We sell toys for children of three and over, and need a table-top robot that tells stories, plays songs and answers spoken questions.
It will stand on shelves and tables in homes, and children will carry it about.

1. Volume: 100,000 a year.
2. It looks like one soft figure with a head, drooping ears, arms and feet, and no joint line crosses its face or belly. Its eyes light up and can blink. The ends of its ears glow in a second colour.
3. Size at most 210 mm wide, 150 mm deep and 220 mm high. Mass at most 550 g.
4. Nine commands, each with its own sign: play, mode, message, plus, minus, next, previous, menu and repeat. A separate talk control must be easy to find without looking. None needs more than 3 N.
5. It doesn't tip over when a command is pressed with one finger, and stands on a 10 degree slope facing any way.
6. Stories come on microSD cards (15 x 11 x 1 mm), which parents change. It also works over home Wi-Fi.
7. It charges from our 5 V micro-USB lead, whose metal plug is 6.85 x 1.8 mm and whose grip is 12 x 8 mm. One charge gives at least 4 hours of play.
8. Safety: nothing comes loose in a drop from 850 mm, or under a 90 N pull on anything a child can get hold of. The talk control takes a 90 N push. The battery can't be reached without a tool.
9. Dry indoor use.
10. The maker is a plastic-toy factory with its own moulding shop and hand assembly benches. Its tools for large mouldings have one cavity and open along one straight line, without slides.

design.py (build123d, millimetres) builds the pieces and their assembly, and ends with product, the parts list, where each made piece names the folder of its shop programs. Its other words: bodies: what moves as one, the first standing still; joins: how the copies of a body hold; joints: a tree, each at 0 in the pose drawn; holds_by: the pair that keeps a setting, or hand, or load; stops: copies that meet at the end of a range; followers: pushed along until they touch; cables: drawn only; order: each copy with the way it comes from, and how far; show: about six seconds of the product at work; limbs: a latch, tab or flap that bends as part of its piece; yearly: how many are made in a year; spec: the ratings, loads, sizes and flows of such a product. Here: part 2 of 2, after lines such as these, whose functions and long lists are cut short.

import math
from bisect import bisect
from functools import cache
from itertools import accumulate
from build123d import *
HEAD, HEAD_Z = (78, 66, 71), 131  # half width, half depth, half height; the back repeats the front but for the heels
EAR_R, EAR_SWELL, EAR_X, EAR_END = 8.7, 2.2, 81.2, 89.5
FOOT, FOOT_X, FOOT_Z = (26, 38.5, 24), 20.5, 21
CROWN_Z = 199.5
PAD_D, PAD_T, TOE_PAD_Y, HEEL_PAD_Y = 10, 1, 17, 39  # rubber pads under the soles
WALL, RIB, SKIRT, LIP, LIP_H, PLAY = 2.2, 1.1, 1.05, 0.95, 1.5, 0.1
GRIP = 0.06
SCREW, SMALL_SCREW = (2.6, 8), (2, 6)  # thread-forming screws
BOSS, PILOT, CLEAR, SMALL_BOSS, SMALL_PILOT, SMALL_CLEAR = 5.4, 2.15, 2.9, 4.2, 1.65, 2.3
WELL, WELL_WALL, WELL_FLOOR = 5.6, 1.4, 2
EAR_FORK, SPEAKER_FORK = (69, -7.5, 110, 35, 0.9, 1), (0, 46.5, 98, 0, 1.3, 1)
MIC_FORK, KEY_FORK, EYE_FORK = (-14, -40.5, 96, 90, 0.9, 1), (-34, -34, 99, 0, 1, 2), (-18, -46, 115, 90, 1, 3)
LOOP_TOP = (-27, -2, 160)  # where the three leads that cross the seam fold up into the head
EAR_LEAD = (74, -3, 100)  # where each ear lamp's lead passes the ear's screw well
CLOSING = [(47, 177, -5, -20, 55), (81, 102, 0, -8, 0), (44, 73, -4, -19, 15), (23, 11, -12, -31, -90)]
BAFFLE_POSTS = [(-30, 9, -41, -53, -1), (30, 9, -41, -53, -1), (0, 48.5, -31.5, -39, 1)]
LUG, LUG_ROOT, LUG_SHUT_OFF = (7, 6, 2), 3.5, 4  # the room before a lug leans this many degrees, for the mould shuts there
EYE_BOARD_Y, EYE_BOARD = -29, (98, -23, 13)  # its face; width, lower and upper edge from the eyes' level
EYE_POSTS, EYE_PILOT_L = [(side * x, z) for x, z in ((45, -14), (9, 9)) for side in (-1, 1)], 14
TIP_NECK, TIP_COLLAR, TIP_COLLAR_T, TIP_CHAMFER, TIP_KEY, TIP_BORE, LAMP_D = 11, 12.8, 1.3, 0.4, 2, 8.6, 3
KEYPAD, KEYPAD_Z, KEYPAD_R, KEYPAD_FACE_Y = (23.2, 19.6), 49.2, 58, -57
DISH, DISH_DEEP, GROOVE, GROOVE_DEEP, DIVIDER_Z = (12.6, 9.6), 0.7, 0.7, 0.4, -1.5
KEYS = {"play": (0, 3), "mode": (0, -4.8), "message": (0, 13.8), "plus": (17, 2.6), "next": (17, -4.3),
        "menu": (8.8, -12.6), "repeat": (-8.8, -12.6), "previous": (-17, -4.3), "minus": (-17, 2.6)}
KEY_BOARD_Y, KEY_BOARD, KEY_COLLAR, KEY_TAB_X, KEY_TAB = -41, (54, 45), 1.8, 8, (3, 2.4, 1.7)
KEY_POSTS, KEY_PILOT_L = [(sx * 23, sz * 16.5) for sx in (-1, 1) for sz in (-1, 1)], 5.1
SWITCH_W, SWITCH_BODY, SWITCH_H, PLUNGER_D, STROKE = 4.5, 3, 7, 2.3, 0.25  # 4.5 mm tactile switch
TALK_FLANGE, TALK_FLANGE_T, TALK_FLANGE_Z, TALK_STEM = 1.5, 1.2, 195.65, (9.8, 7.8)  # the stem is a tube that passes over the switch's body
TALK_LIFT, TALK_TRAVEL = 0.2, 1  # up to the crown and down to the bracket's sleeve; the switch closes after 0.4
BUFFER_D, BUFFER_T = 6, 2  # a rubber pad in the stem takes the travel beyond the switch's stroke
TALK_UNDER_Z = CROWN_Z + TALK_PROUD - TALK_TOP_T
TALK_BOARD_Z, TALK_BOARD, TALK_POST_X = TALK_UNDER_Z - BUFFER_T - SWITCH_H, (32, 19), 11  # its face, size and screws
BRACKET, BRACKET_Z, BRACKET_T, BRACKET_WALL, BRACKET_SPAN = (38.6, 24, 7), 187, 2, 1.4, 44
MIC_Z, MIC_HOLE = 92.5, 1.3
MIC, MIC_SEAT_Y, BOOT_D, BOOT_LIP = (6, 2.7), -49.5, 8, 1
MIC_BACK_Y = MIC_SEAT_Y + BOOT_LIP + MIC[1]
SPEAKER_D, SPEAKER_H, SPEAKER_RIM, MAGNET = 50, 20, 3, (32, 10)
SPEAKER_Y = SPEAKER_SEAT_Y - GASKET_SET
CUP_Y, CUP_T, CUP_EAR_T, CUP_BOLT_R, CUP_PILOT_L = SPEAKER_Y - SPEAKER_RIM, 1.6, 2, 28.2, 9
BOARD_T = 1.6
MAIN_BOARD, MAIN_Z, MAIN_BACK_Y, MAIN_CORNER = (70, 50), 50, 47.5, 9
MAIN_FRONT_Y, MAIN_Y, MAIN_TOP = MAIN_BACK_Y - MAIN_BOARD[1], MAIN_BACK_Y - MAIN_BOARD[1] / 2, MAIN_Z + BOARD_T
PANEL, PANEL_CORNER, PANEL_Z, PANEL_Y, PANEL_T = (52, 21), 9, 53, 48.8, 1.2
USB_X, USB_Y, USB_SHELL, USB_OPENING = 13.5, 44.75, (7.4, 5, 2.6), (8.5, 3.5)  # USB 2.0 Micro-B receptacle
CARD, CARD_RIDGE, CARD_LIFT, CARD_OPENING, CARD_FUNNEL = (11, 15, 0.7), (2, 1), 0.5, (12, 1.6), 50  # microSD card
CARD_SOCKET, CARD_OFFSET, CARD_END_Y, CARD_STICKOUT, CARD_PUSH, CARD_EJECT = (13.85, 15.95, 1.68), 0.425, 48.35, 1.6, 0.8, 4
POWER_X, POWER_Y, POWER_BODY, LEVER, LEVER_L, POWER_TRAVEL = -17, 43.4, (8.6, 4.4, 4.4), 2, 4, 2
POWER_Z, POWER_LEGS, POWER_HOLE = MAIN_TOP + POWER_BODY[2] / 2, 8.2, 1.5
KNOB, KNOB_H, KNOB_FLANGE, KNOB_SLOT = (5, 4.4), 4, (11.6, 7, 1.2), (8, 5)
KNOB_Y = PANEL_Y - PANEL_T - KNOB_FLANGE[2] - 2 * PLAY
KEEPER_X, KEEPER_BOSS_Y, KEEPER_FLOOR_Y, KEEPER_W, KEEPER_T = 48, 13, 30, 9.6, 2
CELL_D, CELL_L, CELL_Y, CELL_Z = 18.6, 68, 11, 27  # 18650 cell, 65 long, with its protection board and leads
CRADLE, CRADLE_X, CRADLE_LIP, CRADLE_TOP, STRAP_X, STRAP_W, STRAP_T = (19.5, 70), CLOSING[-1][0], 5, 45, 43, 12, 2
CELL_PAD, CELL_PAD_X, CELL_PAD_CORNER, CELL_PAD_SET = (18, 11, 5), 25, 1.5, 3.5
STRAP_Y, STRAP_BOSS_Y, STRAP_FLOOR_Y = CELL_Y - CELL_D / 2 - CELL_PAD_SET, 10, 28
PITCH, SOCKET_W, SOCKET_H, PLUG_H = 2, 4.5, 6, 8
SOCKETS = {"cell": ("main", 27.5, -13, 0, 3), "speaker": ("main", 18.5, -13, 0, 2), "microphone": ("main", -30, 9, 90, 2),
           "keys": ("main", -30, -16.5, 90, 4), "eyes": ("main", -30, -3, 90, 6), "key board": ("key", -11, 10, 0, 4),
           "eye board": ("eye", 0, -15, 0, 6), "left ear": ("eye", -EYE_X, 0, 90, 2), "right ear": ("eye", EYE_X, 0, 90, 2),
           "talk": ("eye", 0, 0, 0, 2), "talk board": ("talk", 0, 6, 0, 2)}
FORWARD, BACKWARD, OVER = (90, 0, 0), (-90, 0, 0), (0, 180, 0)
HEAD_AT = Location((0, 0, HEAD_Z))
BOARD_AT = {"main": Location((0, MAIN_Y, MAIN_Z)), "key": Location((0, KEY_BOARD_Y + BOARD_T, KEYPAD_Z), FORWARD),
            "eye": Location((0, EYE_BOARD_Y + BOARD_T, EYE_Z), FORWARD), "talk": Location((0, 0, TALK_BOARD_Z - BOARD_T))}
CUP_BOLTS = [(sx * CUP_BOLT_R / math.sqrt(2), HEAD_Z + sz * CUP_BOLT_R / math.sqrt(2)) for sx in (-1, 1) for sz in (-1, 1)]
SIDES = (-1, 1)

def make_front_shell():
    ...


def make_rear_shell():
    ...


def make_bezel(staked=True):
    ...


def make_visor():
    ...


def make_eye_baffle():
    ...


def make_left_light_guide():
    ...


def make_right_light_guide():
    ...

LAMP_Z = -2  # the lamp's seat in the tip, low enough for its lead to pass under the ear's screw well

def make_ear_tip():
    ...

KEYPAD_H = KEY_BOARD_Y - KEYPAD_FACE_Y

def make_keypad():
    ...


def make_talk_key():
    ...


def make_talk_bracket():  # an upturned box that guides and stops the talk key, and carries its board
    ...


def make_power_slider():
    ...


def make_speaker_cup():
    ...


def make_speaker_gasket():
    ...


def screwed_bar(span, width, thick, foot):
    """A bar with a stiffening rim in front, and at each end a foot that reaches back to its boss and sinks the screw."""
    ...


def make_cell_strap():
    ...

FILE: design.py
def make_board_keeper():
    with BuildPart() as keeper:
        add(screwed_bar(KEEPER_X, KEEPER_W, KEEPER_T, KEEPER_BOSS_Y - MAIN_FRONT_Y))
        with BuildSketch():  # two forks for the board's edge
            with GridLocations(MAIN_BOARD[0] - 12, BOARD_T + 2 * PLAY + 1.2, 2, 2):
                Rectangle(8, 1.2)
        extrude(amount=-1.5, taper=8)
    return keeper.part


def make_cell_pad():
    with BuildPart() as pad:
        with BuildSketch():
            RectangleRounded(*CELL_PAD[:2], CELL_PAD_CORNER)
        extrude(amount=CELL_PAD[2])
    return pad.part


def make_microphone_boot():
    with BuildPart() as boot:
        with BuildSketch():
            Circle(BOOT_D / 2 + 0.05)
        extrude(amount=MIC[1] + BOOT_LIP)
        chamfer(boot.faces().sort_by(Axis.Z)[-1].edges(), 0.3)
        with BuildSketch():  # the ring that grips and seals in the socket
            Circle(BOOT_D / 2 + 0.2)
        extrude(amount=1.2, taper=10)
        with BuildSketch():
            Circle(MIC[0] / 2 - 0.15)
        extrude(amount=MIC[1], mode=Mode.SUBTRACT)
        Hole(MIC[0] / 3)
    return boot.part


# ---------------------------------------------------------------- circuit boards


def make_main_board():
    (w, d), notch = MAIN_BOARD, (KNOB_FLANGE[0] + POWER_TRAVEL + 1.4, 1.6)
    with BuildPart() as board:
        with BuildSketch() as outline:
            Rectangle(w, d)
            chamfer(outline.vertices().group_by(Axis.Y)[-1], MAIN_CORNER)
            chamfer(outline.vertices().group_by(Axis.Y)[0], 1)
            with Locations((POWER_X, d / 2)):  # room for the slider's flange
                RectangleRounded(notch[0], 2 * notch[1], 1, mode=Mode.SUBTRACT)
            with Locations((POWER_X, POWER_Y - MAIN_Y)):
                with GridLocations(POWER_LEGS, 0, 2, 1):
                    Circle(POWER_HOLE / 2, mode=Mode.SUBTRACT)
        extrude(amount=BOARD_T)
    return board.part


def make_key_board():
    with BuildPart() as board:
        with BuildSketch():
            RectangleRounded(*KEY_BOARD, 8)
            with Locations(*KEY_POSTS):
                Circle(SMALL_CLEAR / 2, mode=Mode.SUBTRACT)
        extrude(amount=BOARD_T)
    return board.part


def make_eye_board():
    width, low, high = EYE_BOARD
    with BuildPart() as board:
        with BuildSketch() as outline:
            with Locations((0, (low + high) / 2)):
                Rectangle(width, high - low)
            chamfer(outline.vertices().group_by(Axis.Y)[-1], 16)
            fillet(outline.vertices().group_by(Axis.Y)[0], 3)
            with Locations(*EYE_POSTS):
                Circle(SMALL_CLEAR / 2, mode=Mode.SUBTRACT)
        extrude(amount=BOARD_T)
    return board.part


def make_talk_board():
    with BuildPart() as board:
        with BuildSketch():
            RectangleRounded(*TALK_BOARD, 1.5)
            with GridLocations(2 * TALK_POST_X, 0, 2, 1):
                Circle(SMALL_CLEAR / 2, mode=Mode.SUBTRACT)
        extrude(amount=BOARD_T)
    return board.part


# ---------------------------------------------------------------- bought parts

UPRIGHT = (Align.CENTER, Align.CENTER, Align.MIN)


def turned(*points):
    with BuildPart() as part:
        with BuildSketch(Plane.XZ):
            Polygon(*points, align=None)
        revolve()
    return part.part


def tapping_screw(d, length):
    head, high = round(1.9 * d, 1), 0.83 * d
    with BuildPart() as screw:
        add(turned((0, -length), (0.1 * d, -length), (d / 2, 0.8 * d - length), (d / 2, 0), (head / 2, 0), (head / 2, 0.58 * high), (head / 3, high), (0, high)))
        with BuildSketch(Plane.XY.offset(high)):
            Rectangle(d, 0.22 * d)
            Rectangle(0.22 * d, d)
        extrude(amount=-0.5 * d, mode=Mode.SUBTRACT)
    return screw.part


def make_screw():
    return tapping_screw(*SCREW)


def make_small_screw():
    return tapping_screw(*SMALL_SCREW)


def rubber_pad(d, thick):
    return turned((0, -thick), (0.42 * d, -thick), (d / 2, 0), (0, 0))


def make_foot_pad():
    return rubber_pad(PAD_D, PAD_T)


def make_talk_buffer():
    return rubber_pad(BUFFER_D, BUFFER_T)


SPEAKER_LUG = (1.6, -17.5, 8)


def make_speaker():
    r, magnet, waist = SPEAKER_D / 2, MAGNET[0] / 2, SPEAKER_H - MAGNET[1]
    with BuildPart() as speaker:
        add(turned((0, 3.5), (4, 4), (6.5, 6), (r - 6, 1.6), (r - 4.5, 0.5), (r - 3, 1.6), (r - 3, 0), (r, 0), (r, SPEAKER_RIM), (r - 3, SPEAKER_RIM),
                   (12, waist - 1.5), (12, waist), (magnet, waist), (magnet, SPEAKER_H - 2), (magnet - 1.5, SPEAKER_H - 2), (magnet - 1.5, SPEAKER_H), (0, SPEAKER_H)))
        with Locations((0, SPEAKER_LUG[1], 5)):  # the strip with its two lugs
            Box(10, 3, SPEAKER_LUG[2] - 5, align=UPRIGHT)
    return speaker.part


def make_microphone():
    with BuildPart() as microphone:
        Cylinder(MIC[0] / 2, MIC[1], align=UPRIGHT)
    return microphone.part


def make_cell():
    with BuildPart() as cell:
        Cylinder(CELL_D / 2, CELL_L)
        fillet(cell.edges().filter_by(GeomType.CIRCLE), 0.8)
    return cell.part


def make_ear_lamp():
    with BuildPart() as lamp:
        Cylinder(LAMP_D / 2, 5.2, align=UPRIGHT)
        fillet(lamp.faces().sort_by(Axis.Z)[-1].edges(), 1.4)
        Cylinder(1.9, 1, align=UPRIGHT)
        with GridLocations(2.5, 0, 2, 1):
            Box(0.5, 0.5, 4, align=(Align.CENTER, Align.CENTER, Align.MAX))
    return lamp.part


def make_key_switch():
    with BuildPart() as switch:
        Box(SWITCH_W, SWITCH_W, SWITCH_BODY, align=UPRIGHT)
        with GridLocations(SWITCH_W + 0.8, 3.2, 2, 2):
            Box(1, 0.6, 0.3, align=UPRIGHT)
        with Locations((0, 0, 1.2)):
            Cylinder(PLUNGER_D / 2 + 0.05, SWITCH_BODY, align=UPRIGHT, mode=Mode.SUBTRACT)
    return switch.part


def make_key_plunger():
    with BuildPart() as plunger:
        with Locations((0, 0, 1.2 + STROKE)):
            Cylinder(PLUNGER_D / 2, SWITCH_H - 1.2 - STROKE, align=UPRIGHT)
    return plunger.part


def make_power_switch():
    with BuildPart() as switch:
        Box(*POWER_BODY)
        with GridLocations(POWER_LEGS, 0, 2, 1):
            Box(0.4, 1.2, POWER_BODY[2] / 2 + 2.8, align=(Align.CENTER, Align.CENTER, Align.MAX))
        with Locations((0, 1, 0)):
            Box(LEVER + POWER_TRAVEL, POWER_BODY[1] - 1, LEVER + PLAY, mode=Mode.SUBTRACT)
    return switch.part


def make_power_lever():
    with BuildPart() as lever:
        with Locations((0, POWER_BODY[1] / 2 + LEVER_L, 0)):
            Box(LEVER, LEVER_L + POWER_BODY[1] - 1.55, LEVER, align=(Align.CENTER, Align.MAX, Align.CENTER))
    return lever.part


def make_usb_socket():
    with BuildPart() as socket:
        with Locations((0, 0.95, 0)):
            Box(*USB_SHELL, align=UPRIGHT)
        mouth = Plane((0, 0.95 + USB_SHELL[1] / 2, USB_SHELL[2] / 2), x_dir=(1, 0, 0), z_dir=(0, -1, 0))
        with BuildSketch(mouth):
            Polygon((-2.7, -0.93), (2.7, -0.93), (3.45, -0.2), (3.45, 0.93), (-3.45, 0.93), (-3.45, -0.2), align=None)
            with Locations((0, 0.3)):
                Rectangle(5, 0.6, mode=Mode.SUBTRACT)
        extrude(amount=3.5, mode=Mode.SUBTRACT)
    return socket.part


# The card and its socket's two parts have their origin on the board, under the middle of the card's outer end.
INWARD = (Align.CENTER, Align.MAX, Align.MIN)
EJECTOR_L, EJECTOR_WALL, EJECTOR_SKIN = 6, 0.6, 0.2


def make_card():
    with BuildPart() as card:
        with Locations((0, 0, CARD_LIFT)):
            Box(*CARD, align=INWARD)
            fillet(card.edges().filter_by(Axis.Z), 0.8)
            Box(CARD[0] - 2, *CARD_RIDGE, align=INWARD)  # the ridge for a fingernail
    return card.part


def make_card_ejector():  # the sprung slider that grips the card's inner end, and latches on a heart cam
    with BuildPart() as ejector:
        with Locations((0, EJECTOR_L - CARD[1] - EJECTOR_WALL, CARD_LIFT - EJECTOR_SKIN)):
            Box(CARD[0] + 2 * EJECTOR_WALL, EJECTOR_L, CARD[2] + 2 * EJECTOR_SKIN, align=INWARD)
        with Locations((0, 0, CARD_LIFT)):
            Box(CARD[0] - GRIP, *CARD[1:], align=INWARD, mode=Mode.SUBTRACT)
    return ejector.part


def make_card_socket():
    with BuildPart() as socket:
        with Locations((-CARD_OFFSET, -CARD_STICKOUT, 0)):
            Box(*CARD_SOCKET, align=INWARD)
        with Locations((0, 0, CARD_LIFT - PLAY / 2)):
            Box(CARD[0] + PLAY, CARD[1], CARD[2] + PLAY, align=INWARD, mode=Mode.SUBTRACT)
            Box(CARD[0] + PLAY, CARD_RIDGE[0] + CARD_PUSH + PLAY, CARD_SOCKET[2], align=INWARD, mode=Mode.SUBTRACT)
        with Locations((0, EJECTOR_L - CARD[1] - EJECTOR_WALL + CARD_EJECT, CARD_LIFT - EJECTOR_SKIN - PLAY / 2)):
            Box(CARD[0] + 2 * EJECTOR_WALL + PLAY, EJECTOR_L + CARD_EJECT + CARD_PUSH, CARD[2] + 2 * EJECTOR_SKIN + PLAY, align=INWARD, mode=Mode.SUBTRACT)
    return socket.part


def plug(poles, less=0.0):
    with BuildPart() as part:
        with Locations((0, 0, 1.5)):
            Box(PITCH * poles + 0.9 - less, SOCKET_W - 1, SOCKET_H - 1.5, align=UPRIGHT)
            with Locations((0, SOCKET_W / 2 - 0.5, 0)):  # the key that lets it in one way only
                Box(PITCH * poles - 2.8, 1, SOCKET_H - 1.5, align=UPRIGHT)
        with Locations((0, 0, SOCKET_H)):
            Box(PITCH * poles + 1.8, SOCKET_W, PLUG_H - SOCKET_H, align=UPRIGHT)
    return part.part


def socket(poles):
    with BuildPart() as part:
        Box(PITCH * poles + 1.9, SOCKET_W, SOCKET_H, align=UPRIGHT)
        add(plug(poles, GRIP), mode=Mode.SUBTRACT)
    return part.part


def socket_place(name):
    """The main board's sockets stand on its top, the others on their boards' backs."""
    board, x, y, turn, _ = SOCKETS[name]
    return BOARD_AT[board] * (Location((x, y, BOARD_T)) if board == "main" else Location((x, y, 0), OVER)) * Location((0, 0, 0), turn)


def with_poles(poles):
    return [name for name, row in SOCKETS.items() if row[4] == poles]


SWITCH_AT = [BOARD_AT["key"] * Location((x, z, BOARD_T)) for x, z in KEYS.values()]
TALK_SWITCH_AT, CARD_AT = Location((0, 0, TALK_BOARD_Z)), Location((0, CARD_END_Y, MAIN_TOP))
LAMP_AT = [Location((side * EAR_X, 0, EAR_END + LAMP_Z + 1), (180, 0, 90)) for side in SIDES]
KEEPER_AT = Location((0, MAIN_FRONT_Y, MAIN_Z + BOARD_T / 2), FORWARD)
SCREW_AT = [*(Location((side * x, joint + WELL_FLOOR, z), BACKWARD) for side in SIDES for x, z, joint, _, _ in CLOSING),
            *(Location((x, CUP_Y - CUP_EAR_T, z), FORWARD) for x, z in CUP_BOLTS),
            *(Location((side * KEEPER_X, KEEPER_BOSS_Y - WELL_FLOOR, MAIN_Z + BOARD_T / 2), FORWARD) for side in SIDES),
            *(Location((side * STRAP_X, STRAP_BOSS_Y - WELL_FLOOR, CELL_Z), FORWARD) for side in SIDES)]
SMALL_SCREW_AT = [*(BOARD_AT[board] * Location((x, z, 0), OVER) for board, posts in (("eye", EYE_POSTS), ("key", KEY_POSTS)) for x, z in posts),
                  *(Location((x, y + LUG[2], HEAD_Z + z), BACKWARD) for x, z, y, _, _ in BAFFLE_POSTS),
                  *(BOARD_AT["talk"] * Location((side * TALK_POST_X, 0, 0), OVER) for side in SIDES)]

if __name__ == "__main__":
    ear_tip, ear_lamp, foot_pad, screw, small_screw = make_ear_tip(), make_ear_lamp(), make_foot_pad(), make_screw(), make_small_screw()
    key_switch, key_plunger, cell_pad = make_key_switch(), make_key_plunger(), make_cell_pad()
    socket_2, socket_3, socket_4, socket_6 = socket(2), socket(3), socket(4), socket(6)
    plug_2, plug_3, plug_4, plug_6 = plug(2), plug(3), plug(4), plug(6)
    assembly = Compound(children=[
        Location((0, 0, 0)) * make_front_shell(),  # Front shell-1
        Location((0, 0, 0)) * make_rear_shell(),  # Rear shell-1
        HEAD_AT * make_bezel(),  # Bezel-1
        HEAD_AT * make_visor(),  # Visor-1
        HEAD_AT * make_eye_baffle(),  # Eye baffle-1
        HEAD_AT * make_left_light_guide(),  # Left light guide-1
        HEAD_AT * make_right_light_guide(),  # Right light guide-1
        BOARD_AT["eye"] * make_eye_board(),  # Eye board-1
        *[Location((side * EAR_X, 0, EAR_END)) * ear_tip for side in SIDES],  # Ear tip
        *[place * ear_lamp for place in LAMP_AT],  # Ear lamp
        Location((0, KEY_BOARD_Y, KEYPAD_Z), FORWARD) * make_keypad(),  # Keypad-1
        BOARD_AT["key"] * make_key_board(),  # Key board-1
        *[place * key_switch for place in SWITCH_AT],  # Key switch
        *[place * key_plunger for place in SWITCH_AT],  # Key plunger
        Location((0, 0, TALK_FLANGE_Z)) * make_talk_key(),  # Talk key-1
        Location((0, 0, TALK_UNDER_Z)) * make_talk_buffer(),  # Talk buffer-1
        Location((0, 0, BRACKET_Z)) * make_talk_bracket(),  # Talk bracket-1
        BOARD_AT["talk"] * make_talk_board(),  # Talk board-1
        TALK_SWITCH_AT * key_switch,  # Talk switch-1
        TALK_SWITCH_AT * key_plunger,  # Talk plunger-1
        Location((0, MIC_BACK_Y, MIC_Z), FORWARD) * make_microphone_boot(),  # Microphone boot-1
        Location((0, MIC_BACK_Y, MIC_Z), FORWARD) * make_microphone(),  # Microphone-1
        Location((0, SPEAKER_Y, HEAD_Z), BACKWARD) * make_speaker_gasket(),  # Speaker gasket-1
        Location((0, SPEAKER_Y, HEAD_Z), FORWARD) * make_speaker(),  # Speaker-1
        Location((0, CUP_Y, HEAD_Z), FORWARD) * make_speaker_cup(),  # Speaker cup-1
        BOARD_AT["main"] * make_main_board(),  # Main board-1
        KEEPER_AT * make_board_keeper(),  # Board keeper-1
        Location((USB_X, USB_Y, MAIN_TOP)) * make_usb_socket(),  # USB socket-1
        CARD_AT * make_card_socket(),  # Card socket-1
        CARD_AT * make_card_ejector(),  # Card ejector-1
        CARD_AT * make_card(),  # Memory card-1
        Location((POWER_X, POWER_Y, POWER_Z)) * make_power_switch(),  # Power switch-1
        Location((POWER_X - POWER_TRAVEL / 2, POWER_Y, POWER_Z)) * make_power_lever(),  # Power lever-1
        Location((POWER_X - POWER_TRAVEL / 2, KNOB_Y, POWER_Z), BACKWARD) * make_power_slider(),  # Power slider-1
        Location((0, CELL_Y, CELL_Z), (0, 90, 0)) * make_cell(),  # Cell-1
        *[Location((side * CELL_PAD_X, STRAP_Y, CELL_Z), BACKWARD) * cell_pad for side in SIDES],  # Cell pad
        Location((0, STRAP_Y, CELL_Z), FORWARD) * make_cell_strap(),  # Cell strap-1
        *[socket_place(name) * socket_2 for name in with_poles(2)],  # Two-pole socket
        *[socket_place(name) * plug_2 for name in with_poles(2)],  # Two-pole plug
        *[socket_place(name) * socket_3 for name in with_poles(3)],  # Three-pole socket
        *[socket_place(name) * plug_3 for name in with_poles(3)],  # Three-pole plug
        *[socket_place(name) * socket_4 for name in with_poles(4)],  # Four-pole socket
        *[socket_place(name) * plug_4 for name in with_poles(4)],  # Four-pole plug
        *[socket_place(name) * socket_6 for name in with_poles(6)],  # Six-pole socket
        *[socket_place(name) * plug_6 for name in with_poles(6)],  # Six-pole plug
        *[place * screw for place in SCREW_AT],  # Screw
        *[place * small_screw for place in SMALL_SCREW_AT],  # Board screw
        *[Location((side * FOOT_X, y, PAD_T)) * foot_pad for side in SIDES for y in (-TOE_PAD_Y, HEEL_PAD_Y)],  # Foot pad
    ])


# ---------------------------------------------------------------- the product

POLES = {2: "Two-pole", 3: "Three-pole", 4: "Four-pole", 6: "Six-pole"}
BOARDS = {"main": "Main board-1", "key": "Key board-1", "eye": "Eye board-1", "talk": "Talk board-1"}
KEY_REACH, KEY_TILT = 3.3, 7  # half the width of the skin that a finger moves, and its angle at the full stroke


def copy_of(kind, name):
    poles = SOCKETS[name][4]
    return f"{POLES[poles]} {kind}-{with_poles(poles).index(name) + 1}"


def on_board(kind, board):
    return [copy_of(kind, name) for name, row in SOCKETS.items() if row[0] == board]


def numbered(name, first, last):
    return [f"{name}-{k}" for k in range(first, last + 1)]


def made(folder, material, finish, **more):
    return {"folder": folder, "material": material, "finish": finish, **more}


def bought(name, material, finish, grams):
    return {"bought": name, "material": material, "finish": finish, "grams": grams}


def put(copies, way, travel):
    return {"put": [copies] if isinstance(copies, str) else copies, "from": way, "travel": travel}


def key_zone(name):
    """The keypad's skin over one switch, which a finger bends in about its inner edge."""
    x, z = KEYS[name]
    dx, dz = (math.copysign(1, x), 0) if abs(x) > DISH[0] else (0, math.copysign(1, z))
    a, b = x - dx * KEY_REACH, z - dz * KEY_REACH
    return {"name": name, "of": "Keypad-1", "box": [[x - KEY_REACH, z - KEY_REACH, SWITCH_H - 1], [x + KEY_REACH, z + KEY_REACH, KEYPAD_H + 1]],
            "at": [a, KEYPAD_FACE_Y + (a * a + b * b) / 2 / KEYPAD_R + DISH_DEEP, KEYPAD_Z + b], "axis": [-dz, 0, dx], "range": [0, KEY_TILT]}


def lead(d, colours, *stations):
    """Wires side by side through stations of (place, direction, step from wire to wire); with a second step they lie pair on pair."""
    def offset(k, step, stack=None):
        return Vector(step) * (k % 2 - 0.5) + Vector(stack) * (k // 2) if stack else Vector(step) * (k - (len(colours) - 1) / 2)

    return [{"d": d, "finish": f"{colour} plastic",
             "through": [["body", list(Vector(place) + offset(k, *steps)), list(way)] for place, way, *steps in stations]}
            for k, colour in enumerate(colours)]


def at_plug(name, leaving=True):
    """The station where a lead leaves or enters its plug."""
    top = Plane(socket_place(name)).offset(PLUG_H)
    step = top.x_dir * PITCH
    return top.origin, top.z_dir * (1 if leaving else -1), step if step.X + step.Y + step.Z > 0 else -step


def at_fork(x, y, z, angle, wire, pairs, side=1, way=1):
    """The station where a lead lies in its fork."""
    dx, dz = math.cos(math.radians(angle)), math.sin(math.radians(angle))
    return (side * x, y, z), (-way * side * dz, 0, way * dx), (side * wire * dx, 0, wire * dz), (0, -math.copysign(wire, y), 0)


def at_loop(first):
    """The station where a lead lies in the taped bundle, from that one of its six pairs on."""
    return Vector(LOOP_TOP) + Vector(first - 2.5, 0, 0), FRONT, (0, 0, 1), (1, 0, 0)


FRONT, BACK, UP, DOWN = [0, -1, 0], [0, 1, 0], [0, 0, 1], [0, 0, -1]
WIDE, CLOSE = (PITCH, 0, 0), (1.2, 0, 0)
TACT, TALK_TACT = (f"tactile switch 4.5 x 4.5 x 7, {newtons} N, 12 V 50 mA" for newtons in (1.0, 2.5))
CARD_SLOT = "microSD socket, push-push, with latch and ejector"
SLIDE = "right-angle slide switch SPDT with detent, 2 mm travel, 12 V 0.1 A"

product = {
    "name": "Children's table-top story and voice-chat toy robot",
    "yearly": 100000,
    "pieces": {
        "Front shell": made("front_shell", "ABS", "#f1f1f4 plastic"),
        "Rear shell": made("rear_shell", "ABS", "#f1f1f4 plastic"),
        "Bezel": made("bezel", "ABS", "silver paint", set=True),
        "Visor": made("visor", "PC", "#202024 clear"),
        "Eye baffle": made("eye_baffle", "ABS", "#0c0c0e plastic"),
        "Left light guide": made("left_light_guide", "PC", "#0a1eff plastic"),  # clear and tinted blue, with a frosted face
        "Right light guide": made("right_light_guide", "PC", "#0a1eff plastic"),
        "Ear tip": made("ear_tip", "PC", "#58c2a5 translucent plastic"),
        "Keypad": made("keypad", "silicone", "#b6babe rubber"),
        "Talk key": made("talk_key", "ABS", "#85878c plastic"),
        "Talk bracket": made("talk_bracket", "ABS", "#2a2a2e plastic"),
        "Power slider": made("power_slider", "ABS", "#a4a9b0 plastic"),
        "Speaker cup": made("speaker_cup", "ABS", "#2a2a2e plastic"),
        "Cell strap": made("cell_strap", "ABS", "#2a2a2e plastic"),
        "Board keeper": made("board_keeper", "ABS", "#2a2a2e plastic"),
        "Microphone boot": made("microphone_boot", "silicone", "black rubber"),
        "Speaker gasket": made("speaker_gasket", "foam", "black foam"),
        "Cell pad": made("cell_pad", "foam", "black foam"),
        "Main board": made("main_board", "FR4", "green plastic"),
        "Key board": made("key_board", "FR4", "green plastic"),
        "Eye board": made("eye_board", "FR4", "green plastic"),
        "Talk board": made("talk_board", "FR4", "green plastic"),
        "Speaker": bought("loudspeaker 50 mm, 4 ohm 3 W", "mild steel S235", "zinc steel", 55),
        "Microphone": bought("electret microphone 6 x 2.7, 2 V 0.5 mA", "aluminium 1050-H14", "aluminium", 0.3),
        "Cell": bought("18650 lithium-ion cell 3.7 V 2.0 Ah with protection circuit and thermistor", "steel DC01", "#2f7fd0 plastic", 46),
        "Ear lamp": {"bought": "LED 3", "finish": "clear"},
        "Key switch": bought(TACT, "PA6", "black plastic", 0.2),
        "Key plunger": bought(TACT, "PA6", "black plastic", 0.05),
        "Talk switch": bought(TALK_TACT, "PA6", "black plastic", 0.2),
        "Talk plunger": bought(TALK_TACT, "PA6", "black plastic", 0.05),
        "Talk buffer": {"bought": f"FOOT {BUFFER_D}x{BUFFER_T}", "finish": "black rubber"},
        "Power switch": bought(SLIDE, "steel DC01", "zinc steel", 0.5),
        "Power lever": bought(SLIDE, "PA6", "black plastic", 0.1),
        "USB socket": bought("USB Micro-B receptacle, 5 V 1.8 A", "stainless steel 304", "stainless steel", 0.3),
        "Card socket": bought(CARD_SLOT, "stainless steel 304", "stainless steel", 0.5),
        "Card ejector": bought(CARD_SLOT, "PA6", "black plastic", 0.05),
        "Memory card": bought("microSD card 8 GB", "ABS", "black plastic", 0.25),
        **{f"{word} socket": bought(f"JST PH socket B{n}B-PH-K, 2 A", "PA6", "#efe9d8 plastic", 0.1 * n) for n, word in POLES.items()},
        **{f"{word} plug": bought(f"JST PH plug PHR-{n}, 2 A", "PA6", "white plastic", 0.1 * n) for n, word in POLES.items()},
        "Screw": {"bought": "TAPPING %gx%g" % SCREW},
        "Board screw": {"bought": "TAPPING %gx%g" % SMALL_SCREW},
        "Foot pad": {"bought": f"FOOT {PAD_D}x{PAD_T}", "finish": "#c9c9cc rubber"},
    },
    "bodies": {"body": ["Rear shell-1"], "talk key": ["Talk key-1", "Talk buffer-1"], "talk plunger": ["Talk plunger-1"],
               "power slider": ["Power slider-1", "Power lever-1"], "card": ["Card ejector-1", "Memory card-1"],
               **{f"{name} plunger": [f"Key plunger-{k}"] for k, name in enumerate(KEYS, 1)}},
    "joins": [
        ["Bezel-1", "Front shell-1", "stake"],
        ["Visor-1", "Eye baffle-1", "glue"],  # a closed ring of double-sided tape, 0.1 thick and hidden by the bezel, seals the gap between them
        ["Talk buffer-1", "Talk key-1", "glue"], ["Talk switch-1", BOARDS["talk"], "solder"], ["Power slider-1", "Power lever-1", "press"],
        ["Microphone boot-1", "Front shell-1", "press"], ["Microphone-1", "Microphone boot-1", "press"],
        *([f"Cell pad-{k}", "Cell strap-1", "glue"] for k in (1, 2)), ["Speaker gasket-1", "Rear shell-1", "glue"],
        ["Memory card-1", "Card ejector-1", "press"],  # the ejector's spring holds it, so that it isn't shot out
        *([f"Ear lamp-{k}", f"Ear tip-{k}", "glue"] for k in (1, 2)),
        *([f"Foot pad-{k}", "Front shell-1" if k % 2 else "Rear shell-1", "glue"] for k in range(1, 5)),
        *([switch, BOARDS["key"], "solder"] for switch in numbered("Key switch", 1, len(KEYS))),
        *([part, BOARDS["main"], "solder"] for part in ("USB socket-1", "Card socket-1", "Power switch-1")),
        *([copy_of("socket", name), BOARDS[row[0]], "solder"] for name, row in SOCKETS.items()),
        *([copy_of("plug", name), copy_of("socket", name), "press"] for name in SOCKETS),  # friction latches that pull apart
    ],
    "joints": [
        {"name": "power", "type": "slide", "on": "body", "moves": "power slider", "at": [POWER_X, PANEL_Y, POWER_Z], "axis": [1, 0, 0],
         "range": [0, POWER_TRAVEL], "holds_by": ["Power lever-1", "Power switch-1"]},
        {"name": "card", "type": "slide", "on": "body", "moves": "card", "at": list(CARD_AT.position), "axis": BACK,
         "range": [-CARD_PUSH, CARD_EJECT], "holds_by": ["Card ejector-1", "Card socket-1"]},
        # The talk key runs in the bracket's sleeve and rests on its switch, whose dome lifts it again
        {"name": "talk", "type": "slide", "on": "body", "moves": "talk key", "at": [0, 0, CROWN_Z], "axis": DOWN, "range": [-TALK_LIFT, TALK_TRAVEL],
         "holds_by": "hand"},
        *({"name": f"{name} switch", "type": "slide", "on": "body", "moves": f"{name} plunger", "at": list(place.position), "axis": way, "range": [0, STROKE]}
          for name, place, way in (*((name, place, BACK) for name, place in zip(KEYS, SWITCH_AT)), ("talk", TALK_SWITCH_AT, DOWN))),
    ],
    "limbs": [key_zone(name) for name in KEYS],  # the skin has no pivots: it dents by about 0.7 under the finger
    "followers": [{"joint": f"{name} switch", "between": [f"Key plunger-{k}", name], "toward": -1} for k, name in enumerate(KEYS, 1)]
    + [{"joint": "talk switch", "between": ["Talk plunger-1", "Talk buffer-1"], "toward": -1}],
    "stops": [*({"joint": "power", "at": end, "between": ["Power lever-1", "Power switch-1"]} for end in (0, POWER_TRAVEL)),
              *({"joint": "card", "at": end, "between": ["Card ejector-1", "Card socket-1"]} for end in (-CARD_PUSH, CARD_EJECT)),
              {"joint": "talk", "at": -TALK_LIFT, "between": ["Talk key-1", "Front shell-1"]},
              {"joint": "talk", "at": TALK_TRAVEL, "between": ["Talk key-1", "Talk bracket-1"]}],

    # Supply: USB 5 V, through a 1.5 A polyfuse, charges the cell at 0.5 A, lights the charge lamps and takes over the load. The cell
    # (3.7 V; 0.35 A mean, 1.1 A peak; its own protection and a 2 A polyfuse) feeds the 3.3 V step-down converter (0.6 A: Wi-Fi
    # controller, card, keys). The power switch turns on a transistor, which feeds the amplifier and the lamps and wakes the converter.
    # Behind the converter, a 2.8 V regulator (20 mA) feeds the codec's analogue side and the microphone.
    # The leads of microphone, keys and eyes cross the seam with 185 of free length between their plugs and the front shell's forks,
    # enough for the halves to lie side by side, left ear to left ear. They are taped into one bundle, which folds up into the head,
    # clear of seam and bosses, as the halves are closed like a book. The tape is left off
    "cables": [
        # Cell: plus, thermistor, minus, round the board keeper to the protection circuit
        *lead(1.3, ("red", "yellow", "black"), at_plug("cell"), ((27, -4, 68), FRONT, WIDE), ((27, -20, 53), DOWN, WIDE), ((27, -5, 41), BACK, WIDE),
              ((27, CELL_Y, CELL_Z + CELL_D / 2), (0, 1, -1), WIDE)),
        # Speaker: the amplifier's two outputs, through the fork and the cup's notch
        *lead(1.3, ("red", "black"), at_plug("speaker"), at_fork(*SPEAKER_FORK),
              ((0, SPEAKER_Y - 6.5, HEAD_Z + SPEAKER_LUG[1] - 1.5), UP, (2 * SPEAKER_LUG[0], 0, 0))),
        # Microphone: signal and ground, to the codec's differential input
        *lead(0.9, ("white", "black"), at_plug("microphone"), ((-31.5, 20, 130), UP, CLOSE), at_loop(0), ((-31, -17, 132), DOWN, CLOSE),
              ((-26, -31, 104), (0.2, -0.7, -1), CLOSE), at_fork(*MIC_FORK, 1, -1), ((0, MIC_BACK_Y, MIC_Z), FRONT, WIDE)),
        # Keys: 3.3 V, two resistor chains and ground
        *lead(1, ("red", "green", "yellow", "black"), at_plug("keys"), ((-27.9, 20, 130), UP, CLOSE), at_loop(1), ((-35, -20, 132), DOWN, CLOSE),
              at_fork(*KEY_FORK, 1, -1), ((-20, -20, 70), (0.5, 0, -1), CLOSE), at_plug("key board", False)),
        # Eyes: lamp supply, upper arcs, lower arcs, ears, talk key and ground
        *lead(1, ("red", "blue", "white", "green", "yellow", "black"), at_plug("eyes"), ((-21.9, 20, 130), UP, CLOSE), at_loop(3),
              ((-25, -17, 134), (0, -0.4, -1), CLOSE), ((-28, -35, 118), (0, -1, -0.4), CLOSE), at_fork(*EYE_FORK, 1, -1),
              ((-4, -32, 119), (0.2, 1, 0.4), CLOSE), ((0, -9, 138), UP, CLOSE), at_plug("eye board", False)),
        # Talk key, from the eye board
        *lead(0.9, ("yellow", "black"), at_plug("talk"), ((6, -9, 156), DOWN, CLOSE), ((8, -1, 148), BACK, CLOSE), ((4, 6, 158), UP, CLOSE), at_plug("talk board", False)),
        # Ear lamps, from the eye board through a fork down each ear
        *(wire for side, name in zip(SIDES, ("left ear", "right ear")) for wire in lead(
            0.9, ("red", "black"), at_plug(name), ((side * 44, -6, 155), (side, 0, -1), (side * 0.7, 0, 0.7)), at_fork(*EAR_FORK, side, -1),
            ((side * EAR_LEAD[0], *EAR_LEAD[1:]), (side, 0.5, -0.8), (side * 0.4, 1, 0.6)), ((side * EAR_X, 0, EAR_END + LAMP_Z + 5), DOWN, (0, 2.5, 0)))),
    ],
    "order": [
        {"group": "eye board", "steps": [{"put": [BOARDS["eye"]]}, put(on_board("socket", "eye"), BACK, 10)]},
        {"group": "key board", "steps": [{"put": [BOARDS["key"]]}, *(put([f"Key switch-{k}", f"Key plunger-{k}"], FRONT, 10) for k in range(1, len(KEYS) + 1)),
                                         put(on_board("socket", "key"), BACK, 10)]},
        {"group": "talk board", "steps": [{"put": [BOARDS["talk"]]}, put(["Talk switch-1", "Talk plunger-1"], UP, 10), put(on_board("socket", "talk"), DOWN, 10)]},
        {"group": "talk key", "steps": [{"put": ["Talk key-1"]}, put("Talk buffer-1", DOWN, 10)]},
        {"group": "talk unit", "steps": [{"put": ["Talk bracket-1"]}, put("@talk board", DOWN, 15), put(numbered("Board screw", 12, 13), DOWN, 20),
                                         put(on_board("plug", "talk"), DOWN, 10), put("@talk key", UP, 10)]},
        {"group": "main board", "steps": [{"put": [BOARDS["main"]]}, put(["USB socket-1", *on_board("socket", "main")], UP, 10),
                                          put(["Card socket-1", "Card ejector-1"], UP, 10), put(["Power switch-1", "Power lever-1"], UP, 10),
                                          put("Power slider-1", BACK, 8)]},
        {"group": "microphone", "steps": [{"put": ["Microphone boot-1"]}, put("Microphone-1", BACK, 6)]},
        {"group": "strap", "steps": [{"put": ["Cell strap-1"]}, put(numbered("Cell pad", 1, 2), BACK, 10)]},
        *({"group": f"ear tip {k}", "steps": [{"put": [f"Ear tip-{k}"]}, put(f"Ear lamp-{k}", UP, 12)]} for k in (1, 2)),
        {"put": ["Front shell-1"]}, put("Eye baffle-1", FRONT, 50), put(numbered("Board screw", 9, 11), BACK, 55), put("Visor-1", FRONT, 50),
        put("Bezel-1", FRONT, 50), put(["Left light guide-1", "Right light guide-1"], BACK, 65), put("@eye board", BACK, 35),
        put(numbered("Board screw", 1, 4), BACK, 40), put("Keypad-1", BACK, 60), put("@key board", BACK, 55), put(numbered("Board screw", 5, 8), BACK, 50),
        put("@microphone", BACK, 55), put("@talk unit", BACK, 25), put("@ear tip 1", BACK, 20), put("@ear tip 2", BACK, 20),
        put(on_board("plug", "eye") + on_board("plug", "key"), BACK, 50),
        {"group": "rear half", "steps": [
            {"put": ["Rear shell-1"]}, put("Speaker gasket-1", FRONT, 70), put("Speaker-1", FRONT, 70), put("Speaker cup-1", FRONT, 70),
            put(numbered("Screw", 9, 12), FRONT, 70), put("@main board", FRONT, 70), put("Board keeper-1", FRONT, 30),
            put(numbered("Screw", 13, 14), FRONT, 35), put("Cell-1", FRONT, 40), put("@strap", FRONT, 30), put(numbered("Screw", 15, 16), FRONT, 35),
            put(copy_of("plug", "speaker"), UP, 8),
            # The finished front half lies beside it, and its three leads are plugged in; the cell's goes in last
            put([copy_of("plug", name) for name in ("microphone", "keys", "eyes")], UP, 8), put(copy_of("plug", "cell"), UP, 8)]},
        put("@rear half", BACK, 45), put(numbered("Screw", 1, 8), BACK, 75), put(numbered("Foot pad", 1, 4), DOWN, 5), put("Memory card-1", BACK, 25),
    ],
    "show": [
        {"move": {"power": POWER_TRAVEL}, "seconds": 0.5}, {"move": {"power": 0}, "seconds": 0.5}, {"light": True, "seconds": 0.8},
        {"move": {"talk": TALK_TRAVEL}, "seconds": 0.4}, {"move": {"talk": 0}, "seconds": 0.3},
        *({"move": {name: angle}, "seconds": 0.15} for name in KEYS for angle in (KEY_TILT, 0)),
        *({"move": {"card": place}, "seconds": 0.3} for place in (-CARD_PUSH, CARD_EJECT, -CARD_PUSH, 0)),
    ],
    "spec": {"size": [180, None, 200], "grams": 450, "volts": 3.7, "watts": 1.3, "run_hours": 4, "use": "toy, indoor", "drop_mm": 850,
             "loads": [{"on": "Ear tip-1", "newtons": 90, "way": DOWN}, {"on": "Bezel-1", "newtons": 90, "way": FRONT},
                       {"joint": "talk", "newtons": 90}]},
}
